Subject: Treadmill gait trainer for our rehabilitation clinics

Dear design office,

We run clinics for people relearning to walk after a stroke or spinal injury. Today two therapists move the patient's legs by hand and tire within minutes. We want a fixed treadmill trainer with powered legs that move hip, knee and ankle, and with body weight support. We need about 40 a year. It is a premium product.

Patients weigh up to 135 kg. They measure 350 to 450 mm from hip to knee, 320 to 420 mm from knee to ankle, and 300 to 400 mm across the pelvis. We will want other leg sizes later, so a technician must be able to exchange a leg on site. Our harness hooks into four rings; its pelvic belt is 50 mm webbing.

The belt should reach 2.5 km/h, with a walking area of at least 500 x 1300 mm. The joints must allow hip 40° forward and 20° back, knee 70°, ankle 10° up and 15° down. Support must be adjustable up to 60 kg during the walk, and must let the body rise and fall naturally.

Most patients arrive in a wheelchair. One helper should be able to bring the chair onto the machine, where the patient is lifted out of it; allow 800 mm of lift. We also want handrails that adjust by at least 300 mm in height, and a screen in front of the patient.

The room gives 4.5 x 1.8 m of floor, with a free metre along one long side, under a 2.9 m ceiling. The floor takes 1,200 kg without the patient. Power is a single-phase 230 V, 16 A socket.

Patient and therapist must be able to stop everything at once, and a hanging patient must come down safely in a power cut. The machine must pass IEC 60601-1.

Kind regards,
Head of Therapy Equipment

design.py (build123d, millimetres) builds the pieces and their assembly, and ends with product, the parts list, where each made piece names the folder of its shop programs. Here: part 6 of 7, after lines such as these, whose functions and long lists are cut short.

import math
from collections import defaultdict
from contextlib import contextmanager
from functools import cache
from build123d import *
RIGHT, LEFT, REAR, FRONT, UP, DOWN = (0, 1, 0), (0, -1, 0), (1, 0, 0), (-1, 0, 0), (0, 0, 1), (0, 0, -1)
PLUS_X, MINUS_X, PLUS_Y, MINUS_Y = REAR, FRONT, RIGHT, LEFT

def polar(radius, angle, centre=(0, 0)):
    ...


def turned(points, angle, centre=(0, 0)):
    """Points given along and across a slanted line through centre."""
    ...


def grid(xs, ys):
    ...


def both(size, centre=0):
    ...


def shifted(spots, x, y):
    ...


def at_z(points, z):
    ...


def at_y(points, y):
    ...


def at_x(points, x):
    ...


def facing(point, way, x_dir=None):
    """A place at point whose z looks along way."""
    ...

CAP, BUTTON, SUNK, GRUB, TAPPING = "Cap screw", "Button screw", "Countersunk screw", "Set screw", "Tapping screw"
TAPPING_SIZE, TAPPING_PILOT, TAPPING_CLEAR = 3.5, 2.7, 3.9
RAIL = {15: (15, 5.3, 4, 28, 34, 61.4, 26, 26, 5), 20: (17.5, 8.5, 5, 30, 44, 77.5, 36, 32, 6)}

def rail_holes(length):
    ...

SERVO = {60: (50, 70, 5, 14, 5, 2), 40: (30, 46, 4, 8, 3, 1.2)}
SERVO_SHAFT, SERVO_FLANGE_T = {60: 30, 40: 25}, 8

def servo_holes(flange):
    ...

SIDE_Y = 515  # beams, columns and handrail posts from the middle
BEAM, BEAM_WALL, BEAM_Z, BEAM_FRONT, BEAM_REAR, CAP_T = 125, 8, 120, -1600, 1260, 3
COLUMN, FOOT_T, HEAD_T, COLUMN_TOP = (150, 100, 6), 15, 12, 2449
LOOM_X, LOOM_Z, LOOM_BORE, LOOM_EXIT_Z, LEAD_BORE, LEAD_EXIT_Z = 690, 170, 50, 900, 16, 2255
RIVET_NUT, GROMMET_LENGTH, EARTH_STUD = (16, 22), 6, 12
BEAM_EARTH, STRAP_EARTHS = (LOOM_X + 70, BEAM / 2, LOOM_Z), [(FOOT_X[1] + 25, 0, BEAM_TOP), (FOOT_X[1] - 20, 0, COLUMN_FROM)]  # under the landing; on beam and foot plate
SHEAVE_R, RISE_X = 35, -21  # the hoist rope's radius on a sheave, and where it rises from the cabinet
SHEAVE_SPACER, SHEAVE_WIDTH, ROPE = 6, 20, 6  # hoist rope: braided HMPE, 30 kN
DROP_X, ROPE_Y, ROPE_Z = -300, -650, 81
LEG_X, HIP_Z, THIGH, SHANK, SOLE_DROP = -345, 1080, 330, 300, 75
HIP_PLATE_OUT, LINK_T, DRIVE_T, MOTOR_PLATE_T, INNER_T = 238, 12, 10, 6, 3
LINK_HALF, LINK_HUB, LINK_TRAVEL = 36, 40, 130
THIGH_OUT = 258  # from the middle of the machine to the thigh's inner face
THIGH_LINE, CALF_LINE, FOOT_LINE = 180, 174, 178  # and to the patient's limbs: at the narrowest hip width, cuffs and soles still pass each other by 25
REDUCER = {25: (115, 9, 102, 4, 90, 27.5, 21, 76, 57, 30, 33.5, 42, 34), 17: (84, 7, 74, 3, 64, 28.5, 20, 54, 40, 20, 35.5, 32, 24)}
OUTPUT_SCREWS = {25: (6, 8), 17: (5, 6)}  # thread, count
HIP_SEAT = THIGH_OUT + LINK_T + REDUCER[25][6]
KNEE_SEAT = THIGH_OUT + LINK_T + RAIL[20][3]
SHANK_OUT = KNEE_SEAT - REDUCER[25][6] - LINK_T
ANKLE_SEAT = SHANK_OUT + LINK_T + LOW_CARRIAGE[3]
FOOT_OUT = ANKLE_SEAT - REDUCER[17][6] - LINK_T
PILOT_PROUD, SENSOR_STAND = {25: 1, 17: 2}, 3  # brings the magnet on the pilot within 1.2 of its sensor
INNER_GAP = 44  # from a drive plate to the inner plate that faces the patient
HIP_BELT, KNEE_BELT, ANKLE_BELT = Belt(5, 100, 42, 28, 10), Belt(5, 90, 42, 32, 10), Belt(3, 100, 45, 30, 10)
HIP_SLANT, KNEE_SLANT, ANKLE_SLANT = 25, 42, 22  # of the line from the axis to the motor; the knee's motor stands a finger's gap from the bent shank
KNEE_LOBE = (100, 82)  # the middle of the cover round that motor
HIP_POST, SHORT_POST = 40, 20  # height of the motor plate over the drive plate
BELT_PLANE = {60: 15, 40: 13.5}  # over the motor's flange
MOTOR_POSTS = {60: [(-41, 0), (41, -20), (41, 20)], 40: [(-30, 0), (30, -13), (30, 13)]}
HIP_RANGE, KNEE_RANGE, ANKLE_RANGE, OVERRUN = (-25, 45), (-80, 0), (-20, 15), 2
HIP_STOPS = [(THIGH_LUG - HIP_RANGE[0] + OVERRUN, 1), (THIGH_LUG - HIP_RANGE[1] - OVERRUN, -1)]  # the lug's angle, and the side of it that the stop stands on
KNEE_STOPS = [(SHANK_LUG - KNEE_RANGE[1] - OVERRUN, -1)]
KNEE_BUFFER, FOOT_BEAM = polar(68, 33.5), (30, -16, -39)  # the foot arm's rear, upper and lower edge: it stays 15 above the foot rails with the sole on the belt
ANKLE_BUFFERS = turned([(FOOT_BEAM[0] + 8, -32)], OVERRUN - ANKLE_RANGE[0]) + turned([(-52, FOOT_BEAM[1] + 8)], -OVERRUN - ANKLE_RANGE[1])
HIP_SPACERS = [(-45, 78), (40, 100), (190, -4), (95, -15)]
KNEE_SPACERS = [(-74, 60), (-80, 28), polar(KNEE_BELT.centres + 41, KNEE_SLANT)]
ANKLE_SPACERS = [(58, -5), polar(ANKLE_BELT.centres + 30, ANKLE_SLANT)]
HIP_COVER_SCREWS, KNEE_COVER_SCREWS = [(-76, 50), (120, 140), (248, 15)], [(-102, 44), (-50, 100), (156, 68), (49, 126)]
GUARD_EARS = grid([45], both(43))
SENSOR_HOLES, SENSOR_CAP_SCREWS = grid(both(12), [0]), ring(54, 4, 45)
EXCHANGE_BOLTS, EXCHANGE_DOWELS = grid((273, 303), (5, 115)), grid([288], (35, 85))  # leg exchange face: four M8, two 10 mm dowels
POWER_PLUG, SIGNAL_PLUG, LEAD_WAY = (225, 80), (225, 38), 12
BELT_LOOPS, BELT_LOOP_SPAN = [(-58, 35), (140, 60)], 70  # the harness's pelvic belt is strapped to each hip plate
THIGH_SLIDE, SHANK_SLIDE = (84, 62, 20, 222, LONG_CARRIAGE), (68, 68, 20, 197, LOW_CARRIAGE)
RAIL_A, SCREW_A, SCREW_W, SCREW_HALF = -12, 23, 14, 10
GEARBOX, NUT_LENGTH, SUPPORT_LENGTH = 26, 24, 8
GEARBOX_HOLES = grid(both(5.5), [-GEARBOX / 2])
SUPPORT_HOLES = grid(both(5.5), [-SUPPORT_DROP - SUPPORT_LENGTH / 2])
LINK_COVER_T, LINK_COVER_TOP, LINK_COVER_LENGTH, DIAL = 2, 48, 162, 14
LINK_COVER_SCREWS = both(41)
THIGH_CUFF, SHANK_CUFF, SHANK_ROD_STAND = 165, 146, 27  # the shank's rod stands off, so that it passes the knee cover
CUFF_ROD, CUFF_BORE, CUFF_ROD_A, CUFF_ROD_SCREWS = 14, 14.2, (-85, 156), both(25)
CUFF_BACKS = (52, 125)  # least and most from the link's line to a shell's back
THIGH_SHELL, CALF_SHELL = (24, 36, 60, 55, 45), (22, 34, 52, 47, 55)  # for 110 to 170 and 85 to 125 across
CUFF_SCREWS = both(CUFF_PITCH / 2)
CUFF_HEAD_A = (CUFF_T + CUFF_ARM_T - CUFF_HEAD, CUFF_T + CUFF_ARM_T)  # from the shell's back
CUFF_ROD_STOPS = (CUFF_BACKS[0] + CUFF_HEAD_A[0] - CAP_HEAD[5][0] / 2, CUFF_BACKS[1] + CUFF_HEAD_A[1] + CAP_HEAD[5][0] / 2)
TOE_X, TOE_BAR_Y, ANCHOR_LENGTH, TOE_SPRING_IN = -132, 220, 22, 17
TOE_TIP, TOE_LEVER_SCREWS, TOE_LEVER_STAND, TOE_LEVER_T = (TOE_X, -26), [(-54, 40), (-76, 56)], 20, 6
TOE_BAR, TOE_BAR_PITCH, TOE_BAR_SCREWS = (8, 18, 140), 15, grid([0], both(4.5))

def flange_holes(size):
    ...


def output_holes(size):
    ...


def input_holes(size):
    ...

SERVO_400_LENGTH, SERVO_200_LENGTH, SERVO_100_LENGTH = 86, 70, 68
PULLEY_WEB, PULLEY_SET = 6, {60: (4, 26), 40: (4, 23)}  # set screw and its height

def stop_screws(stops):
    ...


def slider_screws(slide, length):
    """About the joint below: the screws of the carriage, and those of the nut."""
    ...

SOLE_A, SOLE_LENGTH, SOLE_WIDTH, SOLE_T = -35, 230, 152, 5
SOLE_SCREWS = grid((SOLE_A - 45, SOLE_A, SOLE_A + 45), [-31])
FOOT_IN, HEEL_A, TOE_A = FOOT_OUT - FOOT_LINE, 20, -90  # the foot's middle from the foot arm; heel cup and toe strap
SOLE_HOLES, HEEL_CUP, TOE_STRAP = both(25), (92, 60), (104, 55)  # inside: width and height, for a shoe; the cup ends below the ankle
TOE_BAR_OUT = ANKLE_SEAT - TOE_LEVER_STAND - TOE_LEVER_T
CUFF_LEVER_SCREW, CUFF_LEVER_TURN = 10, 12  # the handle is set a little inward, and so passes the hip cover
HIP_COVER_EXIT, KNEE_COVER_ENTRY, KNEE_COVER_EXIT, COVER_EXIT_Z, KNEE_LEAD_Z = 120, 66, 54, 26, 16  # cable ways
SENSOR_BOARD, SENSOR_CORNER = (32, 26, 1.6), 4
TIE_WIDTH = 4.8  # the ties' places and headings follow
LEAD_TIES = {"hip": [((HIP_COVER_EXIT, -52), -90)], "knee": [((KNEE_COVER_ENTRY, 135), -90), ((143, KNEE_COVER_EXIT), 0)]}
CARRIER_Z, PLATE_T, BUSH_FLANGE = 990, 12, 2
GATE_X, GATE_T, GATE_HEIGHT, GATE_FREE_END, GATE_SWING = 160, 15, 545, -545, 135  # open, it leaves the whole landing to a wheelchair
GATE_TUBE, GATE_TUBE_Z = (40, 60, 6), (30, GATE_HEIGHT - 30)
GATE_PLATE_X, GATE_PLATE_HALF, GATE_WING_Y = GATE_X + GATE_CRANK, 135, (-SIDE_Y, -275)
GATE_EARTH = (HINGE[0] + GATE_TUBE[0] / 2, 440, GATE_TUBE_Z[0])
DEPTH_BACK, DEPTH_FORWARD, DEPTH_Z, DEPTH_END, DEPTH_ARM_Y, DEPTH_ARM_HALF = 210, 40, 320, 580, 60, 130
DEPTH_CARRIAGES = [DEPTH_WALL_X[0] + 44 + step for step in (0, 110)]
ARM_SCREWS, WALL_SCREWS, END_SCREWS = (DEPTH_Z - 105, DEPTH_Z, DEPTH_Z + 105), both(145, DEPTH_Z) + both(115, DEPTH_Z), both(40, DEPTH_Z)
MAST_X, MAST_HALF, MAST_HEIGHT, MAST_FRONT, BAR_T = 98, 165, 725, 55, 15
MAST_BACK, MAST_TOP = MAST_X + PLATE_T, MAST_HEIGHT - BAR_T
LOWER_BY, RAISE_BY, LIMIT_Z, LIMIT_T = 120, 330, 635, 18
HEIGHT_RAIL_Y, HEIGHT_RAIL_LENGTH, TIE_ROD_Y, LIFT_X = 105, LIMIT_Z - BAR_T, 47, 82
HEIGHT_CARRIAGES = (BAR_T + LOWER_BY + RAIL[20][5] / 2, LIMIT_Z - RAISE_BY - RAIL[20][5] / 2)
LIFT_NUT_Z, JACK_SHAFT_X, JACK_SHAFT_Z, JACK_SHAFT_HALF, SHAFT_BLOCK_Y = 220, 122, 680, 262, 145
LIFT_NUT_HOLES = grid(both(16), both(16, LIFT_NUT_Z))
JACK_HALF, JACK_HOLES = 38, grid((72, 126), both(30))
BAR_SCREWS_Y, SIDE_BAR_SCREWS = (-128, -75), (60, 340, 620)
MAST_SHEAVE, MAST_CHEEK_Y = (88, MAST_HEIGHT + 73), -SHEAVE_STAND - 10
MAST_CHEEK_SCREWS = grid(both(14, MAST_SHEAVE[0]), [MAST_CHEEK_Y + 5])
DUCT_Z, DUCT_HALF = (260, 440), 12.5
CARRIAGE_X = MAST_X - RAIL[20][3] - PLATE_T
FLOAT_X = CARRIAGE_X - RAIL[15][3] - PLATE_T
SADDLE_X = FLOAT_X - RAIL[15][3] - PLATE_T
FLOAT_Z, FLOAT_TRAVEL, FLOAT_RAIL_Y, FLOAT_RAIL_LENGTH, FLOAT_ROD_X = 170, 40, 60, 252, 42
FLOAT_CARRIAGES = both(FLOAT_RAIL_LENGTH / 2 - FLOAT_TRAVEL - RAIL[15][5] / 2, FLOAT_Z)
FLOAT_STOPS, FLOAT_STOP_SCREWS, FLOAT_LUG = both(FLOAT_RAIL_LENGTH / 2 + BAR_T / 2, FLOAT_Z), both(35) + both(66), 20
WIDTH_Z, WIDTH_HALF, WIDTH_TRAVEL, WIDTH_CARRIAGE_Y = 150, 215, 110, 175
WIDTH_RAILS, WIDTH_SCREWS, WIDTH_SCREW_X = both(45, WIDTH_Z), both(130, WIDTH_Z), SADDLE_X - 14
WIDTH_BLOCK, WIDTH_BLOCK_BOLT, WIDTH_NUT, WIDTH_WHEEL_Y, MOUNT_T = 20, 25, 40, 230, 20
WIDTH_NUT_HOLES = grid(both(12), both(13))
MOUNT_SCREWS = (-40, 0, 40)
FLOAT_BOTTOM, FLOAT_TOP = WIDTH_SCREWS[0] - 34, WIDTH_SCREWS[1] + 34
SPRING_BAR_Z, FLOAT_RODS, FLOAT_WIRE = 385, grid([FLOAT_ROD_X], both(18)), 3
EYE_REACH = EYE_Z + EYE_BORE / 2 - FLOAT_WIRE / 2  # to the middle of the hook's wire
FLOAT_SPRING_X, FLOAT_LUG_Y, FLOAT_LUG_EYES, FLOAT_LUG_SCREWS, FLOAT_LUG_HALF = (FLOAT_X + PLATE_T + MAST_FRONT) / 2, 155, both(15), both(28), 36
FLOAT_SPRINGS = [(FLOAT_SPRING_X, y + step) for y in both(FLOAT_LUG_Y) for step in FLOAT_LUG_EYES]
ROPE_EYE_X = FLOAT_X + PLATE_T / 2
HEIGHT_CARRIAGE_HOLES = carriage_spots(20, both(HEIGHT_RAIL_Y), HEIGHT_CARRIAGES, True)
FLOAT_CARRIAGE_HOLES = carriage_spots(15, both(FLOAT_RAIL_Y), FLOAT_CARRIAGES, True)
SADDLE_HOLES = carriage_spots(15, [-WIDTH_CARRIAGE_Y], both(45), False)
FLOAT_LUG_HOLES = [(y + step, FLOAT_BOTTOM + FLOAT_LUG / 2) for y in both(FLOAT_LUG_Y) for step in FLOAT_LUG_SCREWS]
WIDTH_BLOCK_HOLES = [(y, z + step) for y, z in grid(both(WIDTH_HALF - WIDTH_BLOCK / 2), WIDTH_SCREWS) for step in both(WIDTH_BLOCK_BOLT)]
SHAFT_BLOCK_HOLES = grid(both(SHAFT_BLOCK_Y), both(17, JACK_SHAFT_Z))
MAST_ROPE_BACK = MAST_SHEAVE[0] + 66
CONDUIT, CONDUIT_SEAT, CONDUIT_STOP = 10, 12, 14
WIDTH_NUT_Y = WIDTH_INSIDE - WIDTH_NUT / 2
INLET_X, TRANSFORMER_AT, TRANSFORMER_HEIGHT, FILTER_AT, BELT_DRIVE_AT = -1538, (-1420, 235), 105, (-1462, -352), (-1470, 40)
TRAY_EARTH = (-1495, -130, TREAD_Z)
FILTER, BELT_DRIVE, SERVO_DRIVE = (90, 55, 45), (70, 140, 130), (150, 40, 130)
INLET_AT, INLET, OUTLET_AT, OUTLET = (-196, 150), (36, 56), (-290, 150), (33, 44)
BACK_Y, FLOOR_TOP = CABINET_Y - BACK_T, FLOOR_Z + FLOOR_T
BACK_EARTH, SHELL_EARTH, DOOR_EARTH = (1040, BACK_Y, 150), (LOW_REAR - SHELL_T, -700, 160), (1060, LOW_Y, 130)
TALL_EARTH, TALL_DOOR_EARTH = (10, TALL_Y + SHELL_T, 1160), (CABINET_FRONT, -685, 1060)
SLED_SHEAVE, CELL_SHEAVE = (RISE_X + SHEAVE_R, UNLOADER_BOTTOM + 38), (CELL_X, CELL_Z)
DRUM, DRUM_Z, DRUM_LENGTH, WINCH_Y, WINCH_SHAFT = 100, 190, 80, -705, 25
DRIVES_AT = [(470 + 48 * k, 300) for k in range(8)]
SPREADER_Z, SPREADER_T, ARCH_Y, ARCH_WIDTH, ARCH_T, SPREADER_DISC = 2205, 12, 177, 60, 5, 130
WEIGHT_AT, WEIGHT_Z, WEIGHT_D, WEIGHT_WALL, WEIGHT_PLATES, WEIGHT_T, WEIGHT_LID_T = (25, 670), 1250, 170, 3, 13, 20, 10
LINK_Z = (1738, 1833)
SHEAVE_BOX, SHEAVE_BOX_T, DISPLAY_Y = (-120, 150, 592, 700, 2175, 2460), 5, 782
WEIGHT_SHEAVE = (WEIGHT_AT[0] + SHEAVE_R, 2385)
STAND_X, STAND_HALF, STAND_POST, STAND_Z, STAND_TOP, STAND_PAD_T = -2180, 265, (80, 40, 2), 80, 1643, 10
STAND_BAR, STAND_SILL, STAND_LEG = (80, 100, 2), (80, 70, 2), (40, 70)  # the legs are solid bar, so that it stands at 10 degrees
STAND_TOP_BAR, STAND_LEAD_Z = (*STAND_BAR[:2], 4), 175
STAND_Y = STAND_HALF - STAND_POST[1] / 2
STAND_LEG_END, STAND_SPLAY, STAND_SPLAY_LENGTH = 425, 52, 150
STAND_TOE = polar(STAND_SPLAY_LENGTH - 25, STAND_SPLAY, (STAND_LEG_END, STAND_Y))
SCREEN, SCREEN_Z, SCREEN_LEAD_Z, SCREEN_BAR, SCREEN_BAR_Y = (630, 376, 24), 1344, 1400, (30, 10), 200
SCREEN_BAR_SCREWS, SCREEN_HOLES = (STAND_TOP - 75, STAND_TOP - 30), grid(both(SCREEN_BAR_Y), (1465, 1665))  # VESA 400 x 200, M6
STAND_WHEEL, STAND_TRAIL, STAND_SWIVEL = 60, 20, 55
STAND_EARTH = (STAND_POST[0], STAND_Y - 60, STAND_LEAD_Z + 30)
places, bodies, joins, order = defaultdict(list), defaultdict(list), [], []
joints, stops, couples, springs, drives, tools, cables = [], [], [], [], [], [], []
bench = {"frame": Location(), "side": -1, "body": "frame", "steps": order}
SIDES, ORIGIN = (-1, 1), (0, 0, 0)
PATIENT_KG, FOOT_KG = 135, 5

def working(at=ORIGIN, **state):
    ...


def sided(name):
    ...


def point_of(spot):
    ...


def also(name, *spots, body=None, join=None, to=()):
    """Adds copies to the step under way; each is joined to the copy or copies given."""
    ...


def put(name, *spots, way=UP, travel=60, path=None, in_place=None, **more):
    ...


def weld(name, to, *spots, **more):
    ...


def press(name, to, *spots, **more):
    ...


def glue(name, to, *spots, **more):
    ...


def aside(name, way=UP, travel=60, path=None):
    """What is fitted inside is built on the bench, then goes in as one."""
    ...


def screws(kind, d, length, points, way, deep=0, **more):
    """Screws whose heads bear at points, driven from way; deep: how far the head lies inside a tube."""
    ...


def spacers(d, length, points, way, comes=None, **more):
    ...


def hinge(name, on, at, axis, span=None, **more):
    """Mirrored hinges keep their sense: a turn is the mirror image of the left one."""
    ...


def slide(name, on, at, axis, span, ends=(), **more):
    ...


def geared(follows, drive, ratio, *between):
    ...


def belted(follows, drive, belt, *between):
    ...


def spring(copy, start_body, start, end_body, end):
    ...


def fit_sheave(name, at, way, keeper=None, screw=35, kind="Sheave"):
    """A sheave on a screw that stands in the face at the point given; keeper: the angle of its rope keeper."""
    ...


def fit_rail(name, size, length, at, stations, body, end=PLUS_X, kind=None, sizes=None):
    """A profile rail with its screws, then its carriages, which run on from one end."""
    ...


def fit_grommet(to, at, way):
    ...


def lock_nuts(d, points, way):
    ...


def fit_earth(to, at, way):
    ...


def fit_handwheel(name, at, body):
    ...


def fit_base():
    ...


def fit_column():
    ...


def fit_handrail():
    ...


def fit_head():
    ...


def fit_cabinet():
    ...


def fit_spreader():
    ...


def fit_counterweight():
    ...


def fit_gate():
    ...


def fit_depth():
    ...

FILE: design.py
def fit_mast():
    with working(body="mast"):
        with aside("mast", FRONT, 200):
            put("Mast plate", facing((MAST_X, 0, 0), REAR))
            middle = (BAR_T + LIMIT_Z) / 2
            for side in SIDES:
                with working(side=side):
                    carriages = fit_rail("Height rail", 20, HEIGHT_RAIL_LENGTH, facing((MAST_X, -HEIGHT_RAIL_Y, middle), FRONT, UP), [z - middle for z in HEIGHT_CARRIAGES], "carriage", MINUS_X)
                    bar = put("Mast side bar", facing((0, PLATE_T - MAST_HALF, 0), LEFT), way=FRONT)
                    limit = put("Mast limit bar", (0, 0, LIMIT_Z), way=FRONT)
                    screws(CAP, 5, 20, at_x(grid([PLATE_T / 2 - MAST_HALF], SIDE_BAR_SCREWS) + grid(BAR_SCREWS_Y, [LIMIT_Z + LIMIT_T / 2]), MAST_BACK), REAR)
                    put("Tie rod", (LIFT_X, -TIE_ROD_Y, 0), way=FRONT)
                    screws(CAP, 6, 30, [(LIFT_X, -TIE_ROD_Y, LIMIT_Z + LIMIT_T)], UP)
                    glue("Cable duct", bar, ((MAST_FRONT + MAST_X) / 2, -MAST_HALF - DUCT_HALF, 0), way=LEFT)
            put("Jack housing", travel=MAST_HEIGHT)
            screw = also("Jack screw", (LIFT_X, 0, 0), body="jack screw")
            shaft = also("Jack shaft", facing((JACK_SHAFT_X, 0, JACK_SHAFT_Z), LEFT), body="jack shaft")
            nut = also("Jack nut", body="carriage")
            with aside("bottom bar", DOWN):
                bottom = put("Mast bottom bar")
                press("Screw bush", bottom, (LIFT_X, 0, BAR_T))
            screws(CAP, 6, 25, at_z(grid([LIFT_X], both(TIE_ROD_Y)), 0), DOWN)
            screws(CAP, 5, 20, at_x(grid([side * y for y in BAR_SCREWS_Y for side in SIDES], [BAR_T / 2]), MAST_BACK), REAR)
            with aside("top bar"):
                press("Conduit stop", put("Mast top bar", (0, 0, MAST_TOP)), facing((MAST_ROPE_BACK, 0, MAST_TOP), DOWN), way=DOWN, travel=10)
                put("Mast cheek", facing((MAST_SHEAVE[0], MAST_CHEEK_Y + 10, MAST_SHEAVE[1]), LEFT))
                screws(SUNK, 5, 25, at_z(MAST_CHEEK_SCREWS, MAST_TOP), DOWN)
                fit_sheave("mast sheave", (MAST_SHEAVE[0], MAST_CHEEK_Y + 10, MAST_SHEAVE[1]), RIGHT, screw=50, kind="Mast sheave")
                lock_nuts(12, [(MAST_SHEAVE[0], MAST_CHEEK_Y, MAST_SHEAVE[1])], LEFT)
            screws(CAP, 6, 25, at_z(grid([MAST_X + PLATE_T / 2], both(60) + both(110)) + JACK_HOLES, MAST_HEIGHT), UP)
            for side in SIDES:
                with working(side=side):
                    put("Shaft block", facing((JACK_SHAFT_X, 10 - SHAFT_BLOCK_Y, JACK_SHAFT_Z), LEFT), way=LEFT, travel=140)
                    screws(CAP, 4, 35, at_x(SHAFT_BLOCK_HOLES[:2], JACK_SHAFT_X + 12), REAR)
                    fit_handwheel("Large handwheel", facing((JACK_SHAFT_X, 22 - JACK_SHAFT_HALF, JACK_SHAFT_Z), LEFT), "jack shaft")
        screws(CAP, 8, 30, at_x(grid(both(DEPTH_ARM_Y + PLATE_T / 2), ARM_SCREWS), MAST_X), FRONT)
    slide("height", "mast", (LIFT_X, 0, LIFT_NUT_Z), UP, (-LOWER_BY, RAISE_BY), [(carriages[0], bottom), (carriages[1], limit)], moves="carriage", holds_by=[nut, screw])
    hinge("jack screw", "mast", (LIFT_X, 0, JACK_SHAFT_Z), UP)
    hinge("jack shaft", "mast", (JACK_SHAFT_X, 0, JACK_SHAFT_Z), RIGHT)
    geared("jack screw", "height", -360 / 4, screw, nut)
    geared("jack shaft", "jack screw", 1, shaft, screw)


def fit_float():
    with working(body="carriage"):
        with aside("float slide", FRONT):
            put("Carriage plate", facing((CARRIAGE_X, 0, 0), REAR))
            for y in both(FLOAT_RAIL_Y):
                carriages = fit_rail("Float rail", 15, FLOAT_RAIL_LENGTH, facing((CARRIAGE_X, y, FLOAT_Z), FRONT, UP), [z - FLOAT_Z for z in FLOAT_CARRIAGES], "float")
            ends = [put("Float stop", (0, 0, FLOAT_STOPS[0]), way=FRONT)]
            with aside("spring bar", FRONT):
                ends.append(put("Float stop", (0, 0, FLOAT_STOPS[1])))
                put("Float rod", *at_z(FLOAT_RODS, 0))
                screws(CAP, 6, 30, at_z(FLOAT_RODS, FLOAT_STOPS[1] - BAR_T / 2), DOWN)
                put("Spring bar", (0, 0, SPRING_BAR_Z))
                screws(CAP, 6, 30, at_z(FLOAT_RODS, SPRING_BAR_Z + BAR_T), UP)
                put("Rope eye", (ROPE_EYE_X, 0, SPRING_BAR_Z + BAR_T))
                put("Spring eye", *[facing(spot, DOWN) for spot in at_z(FLOAT_SPRINGS, SPRING_BAR_Z)], way=DOWN)
            screws(SUNK, 5, 25, at_x(grid(FLOAT_STOP_SCREWS, FLOAT_STOPS), CARRIAGE_X + PLATE_T), REAR)
        screws(CAP, 5, 16, at_x(HEIGHT_CARRIAGE_HOLES, CARRIAGE_X), FRONT)
        screws(SUNK, 6, 20, at_x(LIFT_NUT_HOLES, CARRIAGE_X), FRONT)
    with working(body="float"):
        with aside("float plate", FRONT):
            put("Float plate", facing((FLOAT_X, 0, 0), REAR))
            put("Float lug", *[(0, y, FLOAT_BOTTOM + FLOAT_LUG / 2) for y in both(FLOAT_LUG_Y)], way=REAR)
            screws(CAP, 5, 20, at_x(FLOAT_LUG_HOLES, FLOAT_X), FRONT)
            put("Spring eye", *at_z(FLOAT_SPRINGS, FLOAT_BOTTOM + FLOAT_LUG))
        screws(SUNK, 4, 16, at_x(FLOAT_CARRIAGE_HOLES, FLOAT_X), FRONT)
        for x, y in sorted(FLOAT_SPRINGS, key=lambda spot: abs(spot[1])):
            low, way = (x, y, FLOAT_BOTTOM + FLOAT_LUG + EYE_REACH), RIGHT if y > 0 else LEFT
            spring(put("Float spring", low, way=way, travel=100), "float", low, "carriage", (x, y, SPRING_BAR_Z - EYE_REACH))
    slide("float", "carriage", (FLOAT_ROD_X, 0, FLOAT_Z), UP, both(FLOAT_TRAVEL), zip(carriages, ends))


def fit_width():
    with working(body="float"):
        for z in WIDTH_RAILS:
            with working(facing((FLOAT_X, 0, z), FRONT)):
                put("Width rail")
                screws(CAP, 4, 20, [(x, 0, RAIL[15][0] - RAIL[15][1]) for x in rail_holes(2 * WIDTH_HALF)], UP)
        for side, z in zip(SIDES, WIDTH_SCREWS[::-1]):
            with working(side=side):
                hip, turning = sided("hip unit"), sided("width screw")
                with working(body=hip):
                    put("Carriage 15", *[facing((FLOAT_X, -WIDTH_CARRIAGE_Y, rail), FRONT) for rail in WIDTH_RAILS], way=LEFT, travel=90)
                    with aside("saddle", FRONT):
                        put("Saddle", facing((SADDLE_X, 0, WIDTH_Z), REAR))
                        with working(facing((LEG_X, 0, HIP_Z - CARRIER_Z), LEFT)):
                            mount = put("Hip mount", (0, 0, HIP_PLATE_OUT - MOUNT_T), way=FRONT)
                            press("Leg dowel", mount, *at_z(EXCHANGE_DOWELS, HIP_PLATE_OUT + LINK_T - 30))
                        screws(CAP, 8, 30, [(SADDLE_X + PLATE_T, MOUNT_T / 2 - HIP_PLATE_OUT, WIDTH_Z + step) for step in MOUNT_SCREWS], REAR)
                    screws(CAP, 4, 16, at_x(shifted(SADDLE_HOLES, 0, WIDTH_Z), SADDLE_X), FRONT)
                with working(facing((WIDTH_SCREW_X, 0, z), LEFT)):
                    with aside("width screw", MINUS_X, 100):
                        screw = put("Width screw", body=turning)
                        nut = also("Width nut", (0, 0, WIDTH_NUT_Y), body=hip)
                        bushes = []
                        for way in (UP, DOWN):
                            with working(facing((0, 0, way[2] * (WIDTH_HALF - WIDTH_BLOCK)), way)):
                                with aside("width block", UP, 80):
                                    bushes.append(press("Screw bush", put("Width block"), facing(ORIGIN, DOWN), way=DOWN))
                                fit_handwheel("Small handwheel", (0, 0, WIDTH_WHEEL_Y - WIDTH_HALF + WIDTH_BLOCK), turning)
                    hinge(turning, "float", ORIGIN, UP)
                screws(CAP, 5, 20, at_x([spot for spot in WIDTH_BLOCK_HOLES if abs(spot[1] - z) == WIDTH_BLOCK_BOLT], FLOAT_X - 10), FRONT)
                screws(CAP, 4, 35, at_x(shifted(WIDTH_NUT_HOLES, -WIDTH_NUT_Y, z), WIDTH_SCREW_X - 13), FRONT, body=hip)
                slide(sided("width"), "float", (WIDTH_SCREW_X, -WIDTH_NUT_Y, z), RIGHT, (0, WIDTH_TRAVEL), [(nut, bushes[0]), (nut, screw)], moves=hip, holds_by=[nut, screw])
                geared(turning, sided("width"), -side * 360 / 4, screw, nut)


# ------------------------------------------------------------------------------------------------------
# Leg joints: reducer size, belt, slant, motor post, servo, its flange, stops, range, rated and peak torque, speed
LEG_JOINTS = {"hip": (25, HIP_BELT, HIP_SLANT, HIP_POST, "Servo 400", 60, HIP_STOPS, HIP_RANGE, 63, 137, 150),
              "knee": (25, KNEE_BELT, KNEE_SLANT, SHORT_POST, "Servo 200", 60, KNEE_STOPS, KNEE_RANGE, 46, 137, 280),
              "ankle": (17, ANKLE_BELT, ANKLE_SLANT, SHORT_POST, "Servo 100", 40, [], ANKLE_RANGE, 24, 54, 180)}  # lifts the foot in swing; in stance it is limited to its rated torque and gives way
REDUCER_RATIO = {25: 80, 17: 100}


def fit_stop(angle, side):
    """On a drive plate whose inner face is z = 0."""
    block_t, way = REDUCER[25][6], (0, 0, side)
    with working(Rot(0, 0, angle)):
        put("Stop block", facing((0, 0, -block_t * (side > 0)), way), way=DOWN)
        with working(facing((0, 0, -block_t - LINK_T * (side > 0)), way)), aside("stop jaw", (0, 0, -side)):
            glue("Stop pad", put("Stop jaw"), way=MINUS_Y, travel=20)
    screws(BUTTON, 8, 40, at_z(stop_screws([(angle, side)]), -block_t - LINK_T), DOWN)

def fit_drive(name, plate, link):
    """Reducer, motor and belt on a drive plate whose inner face is z = 0."""
    size, belt, slant, post, servo, flange, jaws, span, rated, peak, speed = LEG_JOINTS[name]
    prefix, title, axis = "Reducer" if size == 25 else "Ankle reducer", name.capitalize(), sided(name)
    thick, screw, end = REDUCER[size][1], REDUCER[size][3], REDUCER[size][10]
    wave, rotor_body, top = axis + " wave generator", axis + " rotor", DRIVE_T + post
    put(plate)
    put(prefix + " housing", way=DOWN)
    output = also(prefix + " output", body=link)
    with working(Rot(0, 0, slant + belt.driven_phase), body=wave):
        generator = also(prefix + " input")
        driven = put(title + " reducer pulley", (0, 0, end))
        screws(BUTTON, 3, 10, at_z(input_holes(size), end + PULLEY_WEB), UP)
    screws(CAP, screw, 16, at_z(flange_holes(size), -thick), DOWN)
    for jaw in jaws:
        fit_stop(*jaw)
    if name == "knee":
        put("Knee buffer", (*KNEE_BUFFER, 0), way=DOWN)
    if name == "ankle":
        put("Stop buffer", *at_z(ANKLE_BUFFERS, 0), way=DOWN)
    with working(Rot(0, 0, slant) * Pos(belt.centres, 0, top)):
        spacers(4, post, at_z(MOTOR_POSTS[flange], -post), UP)
        with aside("motor", UP, 100):
            put("Motor plate" if flange == 60 else "Ankle motor plate")
            motor = put(servo, Rot(0, 0, 90), way=DOWN)
            with working(Rot(0, 0, belt.driver_phase), body=rotor_body):
                rotor = also(servo + " rotor")
                driver = put(title + " motor pulley")
                screws(GRUB, PULLEY_SET[flange][0], 8, [(-SERVO[flange][3] / 2 - 8, 0, PULLEY_SET[flange][1])], MINUS_X)
            screws(CAP, SERVO[flange][2], 16, at_z(servo_holes(flange), -SERVO_FLANGE_T), DOWN, SERVO_400_LENGTH)
        screws(CAP, 4, post + 15, at_z(MOTOR_POSTS[flange], MOTOR_PLATE_T), UP)
        hinge(rotor_body, bench["body"], ORIGIN, DOWN)
    toothed = put(title + " belt", Rot(0, 0, slant) * Pos(0, 0, top + BELT_PLANE[flange]), in_place="wound")
    hinge(axis, bench["body"], ORIGIN, DOWN, span, moves=link)
    hinge(wave, bench["body"], ORIGIN, DOWN)
    geared(wave, axis, -REDUCER_RATIO[size], generator, output)
    belted(rotor_body, wave, toothed, driver, driven)
    drives.append({"joint": axis, "by": [motor, rotor], "rated": rated, "peak": peak, "speed": speed})
    return output


def fit_link(name, size, output):
    """The link's inner face is z = 0."""
    put(name, way=DOWN, travel=30)
    screws(BUTTON, OUTPUT_SCREWS[size][0], 20, at_z(output_holes(size), 0), DOWN)
    glue("Sensor magnet", output, (0, 0, -2.5 - PILOT_PROUD[size]), way=DOWN, travel=20)


def fit_sensor(plate, gap, screw):
    """The plate's inner face is z = 0."""
    with aside("joint sensor", DOWN, 40):
        put(plate)
        spacers(2.5, gap, at_z(SENSOR_HOLES, INNER_T), UP)
        put("Sensor board", (0, 0, INNER_T + gap))
        screws(CAP, 2.5, screw, at_z(SENSOR_HOLES, INNER_T + gap + SENSOR_BOARD[2]), UP)


def fit_length_slide(link, sizes, below, **more):
    name, turning, dial_body = link + " length", link + " screw", link + " dial"
    top, rail_top, size, length, runner_sizes = sizes
    rail, runner, nut_kind = ("Thigh rail", "Long carriage", "Thigh nut") if sizes is THIGH_SLIDE else ("Link rail", "Low carriage", "Length nut")
    fit_rail(rail, size, length, facing((RAIL_A, -rail_top - length / 2, LINK_T), UP, PLUS_Y), [LINK_TRAVEL / 2], below, MINUS_X, runner, runner_sizes)
    with working((SCREW_A, -top, LINK_T)):
        gearbox = put("Length gearbox")
        support, screw = also("Length support"), also("Length screw", body=turning)
        nut, dial = also(nut_kind, body=below), also("Length dial", body=dial_body)
        screws(SUNK, 4, 20, at_z(GEARBOX_HOLES + SUPPORT_HOLES, -LINK_T), DOWN)
        slide(name, link, (0, -GEARBOX, SCREW_W), MINUS_Y, (0, LINK_TRAVEL), [(nut, gearbox), (nut, support)], moves=below, holds_by=[nut, screw], **more)
        hinge(turning, link, (0, -GEARBOX, SCREW_W), PLUS_Y)
        hinge(dial_body, link, (0, -GEARBOX / 2, SCREW_W), UP)
    geared(turning, name, -bench["side"] * 360 / 3, screw, nut)
    geared(dial_body, turning, -1, dial, screw)


def fit_slider_screws(sizes, length):
    on_carriage, on_nut = slider_screws(sizes, length)
    screws(CAP, sizes[4][2], 16, at_z(on_carriage, DRIVE_T), UP)
    screws(CAP, 4, 16, at_z(on_nut, DRIVE_T), UP)


def fit_link_cover(top):
    with working((0, -top - LINK_COVER_LENGTH / 2, LINK_T)):
        put("Link cover", travel=70)
        for way in (PLUS_X, MINUS_X):
            screws(BUTTON, 3, 10, at_x(grid(LINK_COVER_SCREWS, [-LINK_T / 2]), way[0] * (LINK_HALF + LINK_COVER_T)), way)


def fit_cuff(link, limb, drop, stand, kind, shell):
    """The link's inner face is z = 0, and the limb's line lies at z = limb."""
    name, back, half = link + " cuff", shell[2], CUFF_ROD / 2
    with working((0, -drop, -stand - half)):
        if stand:
            spacers(6, stand, at_z(grid(CUFF_ROD_SCREWS, [0]), half), UP, DOWN)
        with aside("cuff rod", DOWN, 40):
            rod = put("Cuff rod")
            with working(facing((back, 0, 0), PLUS_Y), body=name):
                holder = put(kind + " block", way=PLUS_X, travel=CUFF_ROD_A[1] - back + 20)
                lever = put("Cuff lever", Pos(sum(CUFF_HEAD_A) / 2, 0, half + CUFF_LEVER_SCREW) * Rot(0, 0, CUFF_LEVER_TURN), travel=20)
            ends = screws(CAP, 5, 16, [(x, half, 0) for x in CUFF_ROD_STOPS], PLUS_Y)
        screws(BUTTON, 6, 50 if stand else 25, at_z(grid(CUFF_ROD_SCREWS, [0]), -half), DOWN)
        slide(name, link, (back, 0, 0), PLUS_X, [end - back for end in CUFF_BACKS], [(holder, end) for end in ends], holds_by=[lever, rod])
    with working(facing((back, -drop, limb), PLUS_Y), body=name):
        cuff = put(kind, way=MINUS_X, travel=40)
        screws(SUNK, 6, 20, [(0, y, 0) for y in CUFF_SCREWS], MINUS_X)
        glue(kind + " liner", cuff, way=MINUS_X, travel=40)
        put(kind + " strap", in_place="threaded")


def fit_toe_lever():
    """The lever's inner face is z = 0."""
    spacers(4, TOE_LEVER_STAND, at_z(TOE_LEVER_SCREWS, TOE_LEVER_T), UP, DOWN)
    put("Toe lever", way=DOWN, travel=30)
    screws(CAP, 4, 35, at_z(TOE_LEVER_SCREWS, 0), DOWN)
    with working((TOE_X, TOE_BAR_Y, 0)):
        put("Toe bar", way=MINUS_X, travel=30)
        screws(CAP, 4, 16, at_z(TOE_BAR_SCREWS, TOE_LEVER_T), UP)


def fit_foot():
    put("Sole", (SOLE_A, 0, 0), way=MINUS_Y)
    screws(CAP, 5, 16, at_z(SOLE_SCREWS, -SOLE_T), DOWN)
    for name, a in (("Heel cup", HEEL_A), ("Toe strap", TOE_A)):
        with working(facing((a, SOLE_T - SOLE_DROP, -FOOT_IN), PLUS_Y)):
            put(name, travel=30)
            screws(BUTTON, 4, 8, at_z(grid([0], SOLE_HOLES), 3), UP)
    put("Spring anchor", facing((*TOE_TIP, 0), DOWN), way=DOWN, travel=20)


def fit_lead_ties(joint_name, z):
    put("Cable tie", *[facing((*spot, z), (*polar(1, heading), 0), UP) for spot, heading in LEAD_TIES[joint_name]], in_place="tied")


def fit_leg():
    hip, thigh, knee, shank, ankle, foot = (sided(name) for name in ("hip unit", "thigh", "knee unit", "shank", "ankle unit", "foot"))
    title = sided("").capitalize()
    with working(facing((LEG_X, 0, HIP_Z), LEFT), body=hip):
        with aside("leg", UP, 30):
            with working((0, 0, HIP_SEAT)):
                output = fit_drive("hip", "Hip drive plate", thigh)
            with working((0, 0, THIGH_OUT), body=thigh):
                fit_link("Thigh plate", 25, output)
                fit_length_slide(thigh, THIGH_SLIDE, knee, after={"height": LINK_TRAVEL})
            with working((0, -THIGH, KNEE_SEAT), body=knee):
                with aside("knee drive", UP, 80):
                    output = fit_drive("knee", "Knee plate", shank)
                fit_slider_screws(THIGH_SLIDE, THIGH)
            with working((0, -THIGH, SHANK_OUT), body=shank):
                fit_link("Shank plate", 25, output)
                fit_length_slide(shank, SHANK_SLIDE, ankle, after={"height": LINK_TRAVEL})
            with working((0, -THIGH - SHANK, ANKLE_SEAT), body=ankle):
                with aside("ankle drive", UP, 80):
                    output = fit_drive("ankle", "Ankle plate", foot)
                    put("Ankle guard", Rot(0, 0, ANKLE_SLANT) * Pos(0, 0, DRIVE_T))
                    screws(BUTTON, 4, 10, at_z(turned(GUARD_EARS, ANKLE_SLANT), DRIVE_T + 3), UP)
                fit_slider_screws(SHANK_SLIDE, SHANK)
            with working((0, -THIGH - SHANK, FOOT_OUT), body=foot):
                fit_link("Foot arm", 17, output)
            for body, drop, seat, plate, spots in ((ankle, THIGH + SHANK, ANKLE_SEAT, "Ankle inner plate", ANKLE_SPACERS), (knee, THIGH, KNEE_SEAT, "Knee inner plate", KNEE_SPACERS)):
                with working((0, -drop, seat - INNER_GAP - INNER_T), body=body):
                    spacers(4, INNER_GAP, at_z(spots, INNER_T), UP, DOWN)
                    fit_sensor(plate, SENSOR_STAND, 8)
                    screws(CAP, 4, 55, at_z(spots, 0), DOWN)
            with working((0, -THIGH - SHANK, TOE_BAR_OUT), body=ankle):
                fit_toe_lever()
            with working((0, -THIGH - SHANK, FOOT_OUT), body=foot):
                fit_foot()
                start = (TOE_X, TOE_TIP[1] + 4, -TOE_SPRING_IN)
                coil = put("Toe spring", facing(start, PLUS_Y), way=MINUS_X)
                spring(coil, foot, start, ankle, (TOE_X, TOE_BAR_Y - TOE_BAR[1] / 2, -TOE_SPRING_IN))
                tools.append({"on": f"Sole-{len(places['Sole'])}", "at": point_of((SOLE_A, SOLE_T - SOLE_DROP, -FOOT_IN)), "payload_kg": FOOT_KG})
            for link, drop, out, top in ((thigh, 0, THIGH_OUT, THIGH_SLIDE[0]), (shank, THIGH, SHANK_OUT, SHANK_SLIDE[0])):
                with working((0, -drop, out), body=link):
                    fit_link_cover(top)
            with working((0, -THIGH, KNEE_SEAT - INNER_GAP), body=knee):
                fit_lead_ties("knee", KNEE_LEAD_Z)
                put(title + "knee cover", travel=120)
                screws(TAPPING, TAPPING_SIZE, 13, at_z(KNEE_COVER_SCREWS, -INNER_T), DOWN)
            with working((0, 0, HIP_PLATE_OUT)):
                spacers(6, HIP_SEAT - HIP_PLATE_OUT - LINK_T, at_z(HIP_SPACERS, LINK_T), UP, DOWN)
                put("Hip plate", way=DOWN)
                screws(CAP, 6, 60, at_z(HIP_SPACERS, HIP_SEAT + DRIVE_T - HIP_PLATE_OUT), UP)
                put("Leg socket", (*POWER_PLUG, 0), way=DOWN, travel=20)
                put("Signal socket", (*SIGNAL_PLUG, 0), way=DOWN, travel=20)
                for spot in BELT_LOOPS:
                    with working(facing((*spot, 0), DOWN)):
                        put("Belt loop", travel=20)
                        screws(BUTTON, 4, 10, at_z(grid([0], both(BELT_LOOP_SPAN / 2)), 3), UP)
                with working((0, 0, -INNER_T)):
                    fit_sensor("Sensor cap", 12, 16)
                    screws(BUTTON, 3, 10, at_z(SENSOR_CAP_SCREWS, 0), DOWN)
                fit_lead_ties("hip", LINK_T + COVER_EXIT_Z)
                put(title + "hip cover", (0, 0, LINK_T), travel=140)
                screws(TAPPING, TAPPING_SIZE, 22, at_z(HIP_COVER_SCREWS, 0), DOWN)
            with working((0, 0, THIGH_OUT), body=thigh):
                fit_cuff(thigh, THIGH_LINE - THIGH_OUT, THIGH_CUFF, 0, "Thigh cuff", THIGH_SHELL)
            with working((0, -THIGH, SHANK_OUT), body=shank):
                fit_cuff(shank, CALF_LINE - SHANK_OUT, SHANK_CUFF, SHANK_ROD_STAND, "Cuff", CALF_SHELL)
        screws(CAP, 8, 30, at_z(EXCHANGE_BOLTS, HIP_PLATE_OUT + LINK_T), UP)


# ------------------------------------------------------------------------------------------------------
def fit_stand():
    middle, low = STAND_POST[0] / 2, STAND_Z + STAND_LEG[1] / 2
    splay = (*polar(1, -STAND_SPLAY), 0)
    with working((STAND_X, 0, 0), body="stand"), aside("display stand", FRONT, 300):
        bars = [put("Stand sill", (middle, 0, low)), put("Stand low bar", (middle, 0, STAND_Z + STAND_SILL[1] + STAND_BAR[1] / 2)), put("Stand top bar", (middle, 0, STAND_TOP - STAND_BAR[1] / 2))]
        for side in SIDES:
            with working(side=side):
                post = weld("Stand post", bars, (middle, -STAND_Y, 0), way=LEFT)
                weld("Stand post cap", post, (middle, -STAND_Y, STAND_TOP - CAP_T))
                leg = weld("Stand leg", post, facing((STAND_POST[0], -STAND_Y, low), DOWN), way=REAR)
                end = (*polar(STAND_SPLAY_LENGTH, -STAND_SPLAY, (STAND_LEG_END, -STAND_Y)), low)
                toe = weld("Stand toe", leg, facing(end, UP, [-c for c in splay]), way=splay)
                for name, to, at in (("Stand foot", post, Pos(middle, -STAND_Y)), ("Stand pad", toe, Pos(STAND_TOE[0], -STAND_TOE[1]) * Rot(0, 0, -STAND_SPLAY))):
                    weld(name, to, Pos(0, 0, STAND_Z - STAND_PAD_T) * at, way=DOWN)
                    with working(Pos(0, 0, STAND_Z - STAND_PAD_T) * Pos(at.position) * Rot(0, 0, -side * STAND_SWIVEL)):
                        put("Stand castor", way=DOWN)
                        also("Stand castor wheel", *[facing((STAND_TRAIL, 0, STAND_WHEEL / 2 - STAND_Z + STAND_PAD_T), way) for way in (LEFT, RIGHT)])
        fit_earth(bars[1], STAND_EARTH, REAR)
        for post, y in zip(("Stand post-1", "Stand post-2"), both(STAND_Y)):  # the cord may enter either post
            put("Cord grip", facing((STAND_POST[0], y, STAND_LEAD_Z), REAR), way=REAR, travel=15, join="snap", to=post)
            fit_grommet(post, (STAND_POST[0], y, SCREEN_LEAD_Z), REAR)
        with working((STAND_POST[0], 0, 0), body="frame"):
            put("Screen bar", *[(0, y, 0) for y in both(SCREEN_BAR_Y)], way=REAR)
            screws(SUNK, 4, 16, at_x(grid(both(SCREEN_BAR_Y), SCREEN_BAR_SCREWS), SCREEN_BAR[1]), REAR)
            put("Screen", (SCREEN_BAR[1], 0, 0), way=REAR)
            screws(BUTTON, 6, 16, at_x(SCREEN_HOLES, 0), FRONT)


def fit_all():
    fit_base()
    for side in SIDES:
        with working(side=side):
            fit_column()
    fit_head()
    with working((0, 0, CARRIER_Z)):
        fit_gate()
        fit_depth()
        fit_mast()
        fit_float()
        fit_width()
    for side in SIDES:
        with working(side=side):
            fit_leg()
    for side in SIDES:
        with working(side=side):
            fit_handrail()
    fit_cabinet()
    fit_counterweight()
    fit_spreader()
    fit_stand()


# ======================================================================================================
# ======================================================================================================
ROPE_FINISH, LOOM_FINISH, LEAD_FINISH = "#1e1e20 rubber", "#9a9b9d rubber", "#d8d8da rubber"
EARTH_FINISH = "#8fb520 rubber"
LEAD_BEND, ANY_ANGLE = 3, "any angle"  # the least radius of a lead that lies still, in diameters
LEG_DRIVES = {-1: DRIVES_AT[2:5], 1: DRIVES_AT[5:]}  # hip, knee and ankle of each side


def on(body, *points):
    return [(body, Vector(point_of(point))) for point in points]


def cable(d, finish, *runs, bend=None):
    """A cable from corner to corner; a corner is rounded by five diameters (its own, or that in bend), or by the radius that is given with it."""
    bend = bend or d
    corners = [corner for run in runs for corner in run]
    legs = [b[1] - a[1] for a, b in zip(corners, corners[1:])]
    through = [(*corners[0][:2], legs[0])]
    for (body, point, *radius), come, go in zip(corners[1:], legs, legs[1:]):
        if ANY_ANGLE in radius:
            half = math.radians(come.get_angle(go) / 2)
            come, go, reach = come.normalized(), go.normalized(), radius[0] * math.tan(half)
            crown = point + (go - come).normalized() * radius[0] * (1 / math.cos(half) - 1)
            through += [(body, point - come * reach, come), (body, crown, come + go), (body, point + go * reach, go)]
            continue
        reach = radius[0] if radius else min(5 * bend * math.tan(math.radians(come.get_angle(go) / 2)) + bend, 0.48 * come.length, 0.48 * go.length)
        come, go = come.normalized(), go.normalized()
        crown = [(body, point + (go - come) * reach * (1 - math.sqrt(0.5)), come + go)] if radius else []
        through += [(body, point - come * reach, come), *crown, (body, point + go * reach, go)]
    through.append((*corners[-1][:2], legs[-1]))
    points = [[body, [round(c, 1) for c in point], [round(c, 3) for c in way.normalized()]] for body, point, way in through]
    cables.append({"d": d, "finish": finish, "through": [p for p, before in zip(points, [None] + points) if p != before]})


def over(body, radius, *points):
    """Square corners that a sheave rounds."""
    return [(*corner, radius) for corner in on(body, *points)]


def curved(body, d, *points):
    """Corners of any angle, each with the least radius for a lead of diameter d."""
    return [(*corner, LEAD_BEND * d, ANY_ANGLE) for corner in on(body, *points)]


def coiled(bodies, xs, zs, y0, y1, quarters):
    """A spiral lead about y, inside the square of xs and zs; its turns are shared between the bodies given."""
    square = [(xs[0], zs[0]), (xs[0], zs[1]), (xs[1], zs[1]), (xs[1], zs[0])]
    return [corner for k in range(quarters + 1)
            for corner in over(bodies[k * len(bodies) // (quarters + 1)], abs(xs[1] - xs[0]) / 2, (square[k % 4][0], y0 + (y1 - y0) * k / quarters, square[k % 4][1]))]


def through_tie(body, tie, drop, z):
    (x, y), heading = tie
    before, middle, after = at_z([polar(TIE_WIDTH * k, heading, (x, y - drop)) for k in (-1, 0.5, 2)], z)
    return on(body, before) + over(body, TIE_WIDTH / 2, middle) + on(body, after)


def lay_ropes():
    top, down_x, mast_r = COLUMN_TOP + ROPE_Z, RISE_X + 4 * SHEAVE_R, MAST_ROPE_BACK - MAST_SHEAVE[0]
    cable(ROPE, ROPE_FINISH, on("frame", (down_x, ROPE_Y, DRUM_Z)),
          over("frame", SHEAVE_R, *at_y(grid(both(SHEAVE_R, CELL_SHEAVE[0])[::-1], [CELL_SHEAVE[1] + SHEAVE_R]), ROPE_Y)),
          over("sled", SHEAVE_R, *at_y(grid(both(SHEAVE_R, SLED_SHEAVE[0])[::-1], [SLED_SHEAVE[1] - SHEAVE_R]), ROPE_Y)),
          over("frame", SHEAVE_R, (RISE_X, ROPE_Y, top), (DROP_X, ROPE_Y, top), (DROP_X, 0, top)), on("spreader", (DROP_X, 0, SPREADER_Z + 30)))
    crest = WEIGHT_SHEAVE[1] + SHEAVE_R
    with working((0, 0, CARRIER_Z)):
        carrier = on("carriage", (ROPE_EYE_X, 0, SPRING_BAR_Z + BAR_T + 29)) + over("mast", mast_r, *at_y(grid((ROPE_EYE_X, MAST_ROPE_BACK), [MAST_SHEAVE[1] + mast_r]), 0))
        start = on("mast", (MAST_ROPE_BACK, 0, MAST_TOP - 4))
        loop = on("mast", (MAST_ROPE_BACK, 0, 590)) + on("gate", (410, 200, 580), (330, 400, 470), (290, 600, 470))
    end = on("frame", (SHEAVE_BOX[1] + 4, WEIGHT_AT[1], crest))
    loop += on("frame", (205, WEIGHT_AT[1], CARRIER_Z + 470), (205, WEIGHT_AT[1], crest))
    # From the mast to the sheave box the counterweight's rope runs in a PTFE-lined Bowden conduit, so that gate and depth may move; it slides only while the height is set
    cable(CONDUIT, LEAD_FINISH, start, loop, end, bend=ROPE)
    cable(ROPE, ROPE_FINISH, carrier, loop, over("frame", SHEAVE_R, (*WEIGHT_AT, crest)), on("counterweight", (*WEIGHT_AT, LINK_Z[1] + 34)))


def socket(at, size, k=0, sockets=2):
    """A socket of a unit on the cabinet's back, and a point before it."""
    z = at[1] + size[0] * ((k + 0.5) / sockets - 0.5)
    return [(at[0], BACK_Y - size[2] + 8, z), (at[0], BACK_Y - size[2] - 45, z)]


def top_socket(at, size, floor, k=0, sockets=2, rise=35):
    x = at[0] + size[0] * ((k + 0.5) / sockets - 0.5)
    return [(x, at[1], floor + size[2] - 8), (x, at[1], floor + size[2] + rise)]


# Where each lead lies in the grommets and bores that it shares with others
LANES = {"left power": (-7, 14), "right power": (7, 14), "left signals": (-16, 5), "right signals": (16, 5), "mains": (0, 3), "belt mains": (-9, -3), "belt bus": (8, -2),
         "display": (0, -7), "left stop": (-17, -7), "right stop": (17, -7), "pendant": (-9, -14), "end switch": (0, -17), "tray earth": (8, -10), "gate earth": (10, -16),
         "beam earth": (14.5, -13), "latch": (-15, -13)}


def out_of_cabinet(lane, y):
    """Through the back and the left beam as far as y."""
    dx, dz = LANES[lane]
    return [(LOOM_X + dx, -745, LOOM_Z + dz), (LOOM_X + dx, y, LOOM_Z + dz)]


def up_the_column(side, lane, z):
    dx, dz = LANES[lane]
    y = side * SIDE_Y + dz
    return out_of_cabinet(lane, y) + [(COLUMN[0] / 2 + dx, y, LOOM_Z + dz), (COLUMN[0] / 2 + dx, y, z)]


def to_the_gate(lane, x):
    """Up the right column, and out of its rear face as far as x."""
    dx, dz = LANES[lane]
    return up_the_column(1, lane, LOOM_EXIT_Z - dx) + [(x, SIDE_Y + dz, LOOM_EXIT_Z - dx)]


def to_the_cabinet(lane, y):
    """From the motor tray, under the deck and through the left beam."""
    return [(-1290, y, 280), (-1280, y, 128), (LOOM_X - 48 + LANES[lane][0], y, 128), *out_of_cabinet(lane, -200)[::-1]]


def lay_earth():
    def tip(at, way, out=0):
        return tuple(Vector(at) + Vector(way) * (EARTH_STUD + out))
    tray, back, shell = ([tip(at, way), tip(at, way, 30)] for at, way in ((TRAY_EARTH, UP), (BACK_EARTH, LEFT), (SHELL_EARTH, FRONT)))
    cable(3, EARTH_FINISH, on("frame", (INLET_X + 28, INLET_AT[0] + 10, INLET_AT[1]), *tray[::-1]))
    cable(3, EARTH_FINISH, on("frame", *tray, (*TRAY_EARTH[:2], 280), *to_the_cabinet("tray earth", 30), (back[1][0], -700, 180), *back[::-1]))
    cable(3, EARTH_FINISH, on("frame", *back, *shell[::-1]))
    cable(3, EARTH_FINISH, on("frame", *shell, (DOOR_EARTH[0], -750, 110)), on("low door", tip(DOOR_EARTH, RIGHT, 30), tip(DOOR_EARTH, RIGHT)))
    cable(3, EARTH_FINISH, on("frame", tip(TALL_EARTH, RIGHT), tip(TALL_EARTH, RIGHT, 25), (0, TALL_DOOR_EARTH[1], 1000)), on("tall door", tip(TALL_DOOR_EARTH, REAR, 25), tip(TALL_DOOR_EARTH, REAR)))
    beams = []
    for side in SIDES:
        with working((0, -SIDE_Y, 0), side=side):
            beams.append(on("frame", tip(BEAM_EARTH, RIGHT), tip(BEAM_EARTH, RIGHT, 50)))
            on_beam, on_foot = STRAP_EARTHS
            cable(3, EARTH_FINISH, on("frame", tip(on_beam, UP), tip(on_beam, UP, FOOT_T + 25), tip(on_foot, UP, 25), tip(on_foot, UP)))
    cable(3, EARTH_FINISH, on("frame", *back, (back[1][0], -720, 160), *out_of_cabinet("beam earth", beams[0][1][1].Y)), beams[0][::-1])
    cable(3, EARTH_FINISH, *[beam[:1] for beam in beams])
    with working((0, 0, CARRIER_Z)):
        gate = on("gate", tip(GATE_EARTH, REAR, 30), tip(GATE_EARTH, REAR))
    cable(3, EARTH_FINISH, on("frame", *back, (back[1][0], -710, 175), *to_the_gate("gate earth", 300)), gate)
    cable(3, EARTH_FINISH, on("frame", (INLET_X + 28, OUTLET_AT[0] - 10, OUTLET_AT[1]), (INLET_X + 45, OUTLET_AT[0] - 10, OUTLET_AT[1]), *tray[::-1]))
    with working((STAND_X, 0, 0)):  # the cord's earth core ends on the stand's own stud
        cable(3, EARTH_FINISH, on("frame", (STAND_POST[0] + 30, STAND_Y, STAND_LEAD_Z), tip(STAND_EARTH, REAR, 20), tip(STAND_EARTH, REAR)))


def lay_loom(kind, d, plug, shift, drop):
    """Cabinet to hip: a loop under the hinge for the gate's swing, an arch for the depth, a hanging loop for height, float and width."""
    side, hip = bench["side"], sided("hip unit")
    lane, tube_top = sided(kind), CARRIER_Z + GATE_TUBE[1] + d / 2 + 1
    back, spread = GATE_PLATE_X + GATE_T + GATE_TUBE[0] / 2 + shift, LANES[lane][0]
    low = LOOM_EXIT_Z - 130 + spread
    with working(side=-1):
        fixed = on("frame", *socket(LEG_DRIVES[side][1], SERVO_DRIVE, 3 * (shift < 0), 4), *to_the_gate(lane, 290 - spread), (290 - spread, SIDE_Y + shift, low), (290 - spread, 420 + shift, low))
        fixed += on("gate", (290 - spread, 420 + shift, tube_top + 8 + 8 * side))
        fixed += on("gate", (back, 170, tube_top)) if side < 0 else []
    duct = ((MAST_FRONT + MAST_X) / 2 + shift, -MAST_HALF - DUCT_HALF)
    x, z, top = LEG_X + plug[0], HIP_Z + plug[1], CARRIER_Z + DUCT_Z[1] + 90 + shift
    with working((0, 0, CARRIER_Z)):
        arch = on("gate", (back, -170, tube_top - CARRIER_Z + 16 * (side > 0)), (back, -170, 330), (250, -225 - shift, top - CARRIER_Z - 40))
    cable(d, LOOM_FINISH, fixed, arch, on("mast", (*duct, top), (*duct, CARRIER_Z + DUCT_Z[0] - 30)), on("float", (duct[0], -190, CARRIER_Z - drop)),
          on(hip, (x, -165 + shift, CARRIER_Z - drop), (x, -165 + shift, z), (x, 22 - HIP_PLATE_OUT, z)))

def lay_leg_cables():
    hip, knee, ankle = (sided(name + " unit") for name in ("hip", "knee", "ankle"))
    lay_loom("power", 12, POWER_PLUG, 6, 55)
    lay_loom("signals", 8, SIGNAL_PLUG, -7, 40)
    with working(facing((LEG_X, 0, HIP_Z), LEFT)):
        def motor_socket(belt, slant, flange, seat, post, length, drop, out=8):
            spots = turned([(belt.centres, flange / 2 - 5), (belt.centres, flange / 2 + out)], slant, (0, -drop))
            return at_z(spots, seat + DRIVE_T + post + 9 - length)

        inside, hip_u = HIP_PLATE_OUT + LINK_T, HIP_PLATE_OUT + LINK_T + COVER_EXIT_Z
        knee_u, shank_u = (KNEE_SEAT - INNER_GAP + z for z in (KNEE_LEAD_Z, COVER_EXIT_Z))
        hip_socket = motor_socket(HIP_BELT, HIP_SLANT, 60, HIP_SEAT, HIP_POST, SERVO_400_LENGTH, 0, 36)
        knee_socket = motor_socket(KNEE_BELT, KNEE_SLANT, 60, KNEE_SEAT, SHORT_POST, SERVO_200_LENGTH, THIGH)
        ankle_socket = motor_socket(ANKLE_BELT, ANKLE_SLANT, 40, ANKLE_SEAT, SHORT_POST, SERVO_100_LENGTH, THIGH + SHANK)
        power, signals = (on(hip, (*plug, inside)) for plug in (POWER_PLUG, SIGNAL_PLUG))
        cable(7, LOOM_FINISH, power, curved(hip, 7, (*POWER_PLUG, hip_u), (195, hip_socket[1][1], hip_u), hip_socket[1]), on(hip, hip_socket[0]))
        cable(5, LOOM_FINISH, signals, curved(hip, 5, (*SIGNAL_PLUG, hip_u - 8), (185, hip_socket[1][1] - 7, hip_u - 8), hip_socket[1]), on(hip, hip_socket[0]))
        cable(3, LOOM_FINISH, signals, curved(hip, 3, (*SIGNAL_PLUG, hip_u)), on(hip, (190, 20, inside + 4), (30, 14, inside + 2), (0, 10, inside + 3)))
        # Knee and ankle hang on spiral hybrid leads, power and signals screened apart, which pay out for the links' lengths and the hip's swing
        run_y, run_z, (hip_tie,), (entry_tie, exit_tie) = 16, inside + 10 * LEAD_BEND, LEAD_TIES["hip"], LEAD_TIES["knee"]
        cable(5, LOOM_FINISH, signals, curved(hip, 5, (*SIGNAL_PLUG, hip_u - 8), (*POWER_PLUG, hip_u - 8)), power)  # the signal cores enter the sheath beside the power cores
        # The sheath ends behind the knee's tie: there the knee's cores part from the ankle's lead, which passes under the motor
        fork = on(knee, (KNEE_COVER_ENTRY, entry_tie[0][1] - TIE_WIDTH - THIGH, knee_u))
        cable(10, LOOM_FINISH, power, curved(hip, 10, (*POWER_PLUG, run_z), (POWER_PLUG[0], run_y, run_z), (HIP_COVER_EXIT, run_y, hip_u)), through_tie(hip, hip_tie, 0, hip_u), on(hip, (HIP_COVER_EXIT, -80, hip_u)),
              coiled([hip, *[sided("thigh")] * 3, *[knee] * 4], (HIP_COVER_EXIT, KNEE_COVER_ENTRY), (knee_u, knee_u + HIP_COVER_EXIT - KNEE_COVER_ENTRY), -124, -154, 11),
              through_tie(knee, entry_tie, THIGH, knee_u)[:1], fork)
        cable(5, LOOM_FINISH, fork, curved(knee, 5, (KNEE_COVER_ENTRY, 124 - THIGH, knee_u)), on(knee, knee_socket[0]))
        sensor_z = KNEE_SEAT - INNER_GAP + SENSOR_STAND
        cable(3, LOOM_FINISH, fork, on(knee, (KNEE_COVER_ENTRY - 4, 110 - THIGH, knee_u - 4), (48, 84 - THIGH, sensor_z), (46, 30 - THIGH, sensor_z), (18, 20 - THIGH, sensor_z), (0, 10 - THIGH, sensor_z + 3)))
        cable(8, LOOM_FINISH, fork, over(knee, KNEE_LOBE[0] - KNEE_COVER_ENTRY, (KNEE_COVER_ENTRY, KNEE_COVER_EXIT - THIGH, knee_u)), through_tie(knee, exit_tie, THIGH, knee_u),
              curved(knee, 8, (215, KNEE_COVER_EXIT - THIGH, knee_u)), curved(sided("shank"), 8, (132, -182 - THIGH, shank_u - 38)),
              coiled([sided("shank"), ankle], (100, 52), (shank_u, shank_u + 48), -174 - THIGH, -194 - THIGH, 7), on(ankle, *ankle_socket[::-1]))
        sensor_z = ANKLE_SEAT - INNER_GAP + SENSOR_STAND
        cable(3, LOOM_FINISH, on(ankle, ankle_socket[0]), curved(ankle, 3, ankle_socket[1]), on(ankle, (48, 50 - THIGH - SHANK, sensor_z), (44, 22 - THIGH - SHANK, sensor_z), (18, 20 - THIGH - SHANK, sensor_z), (0, 10 - THIGH - SHANK, sensor_z + 3)))
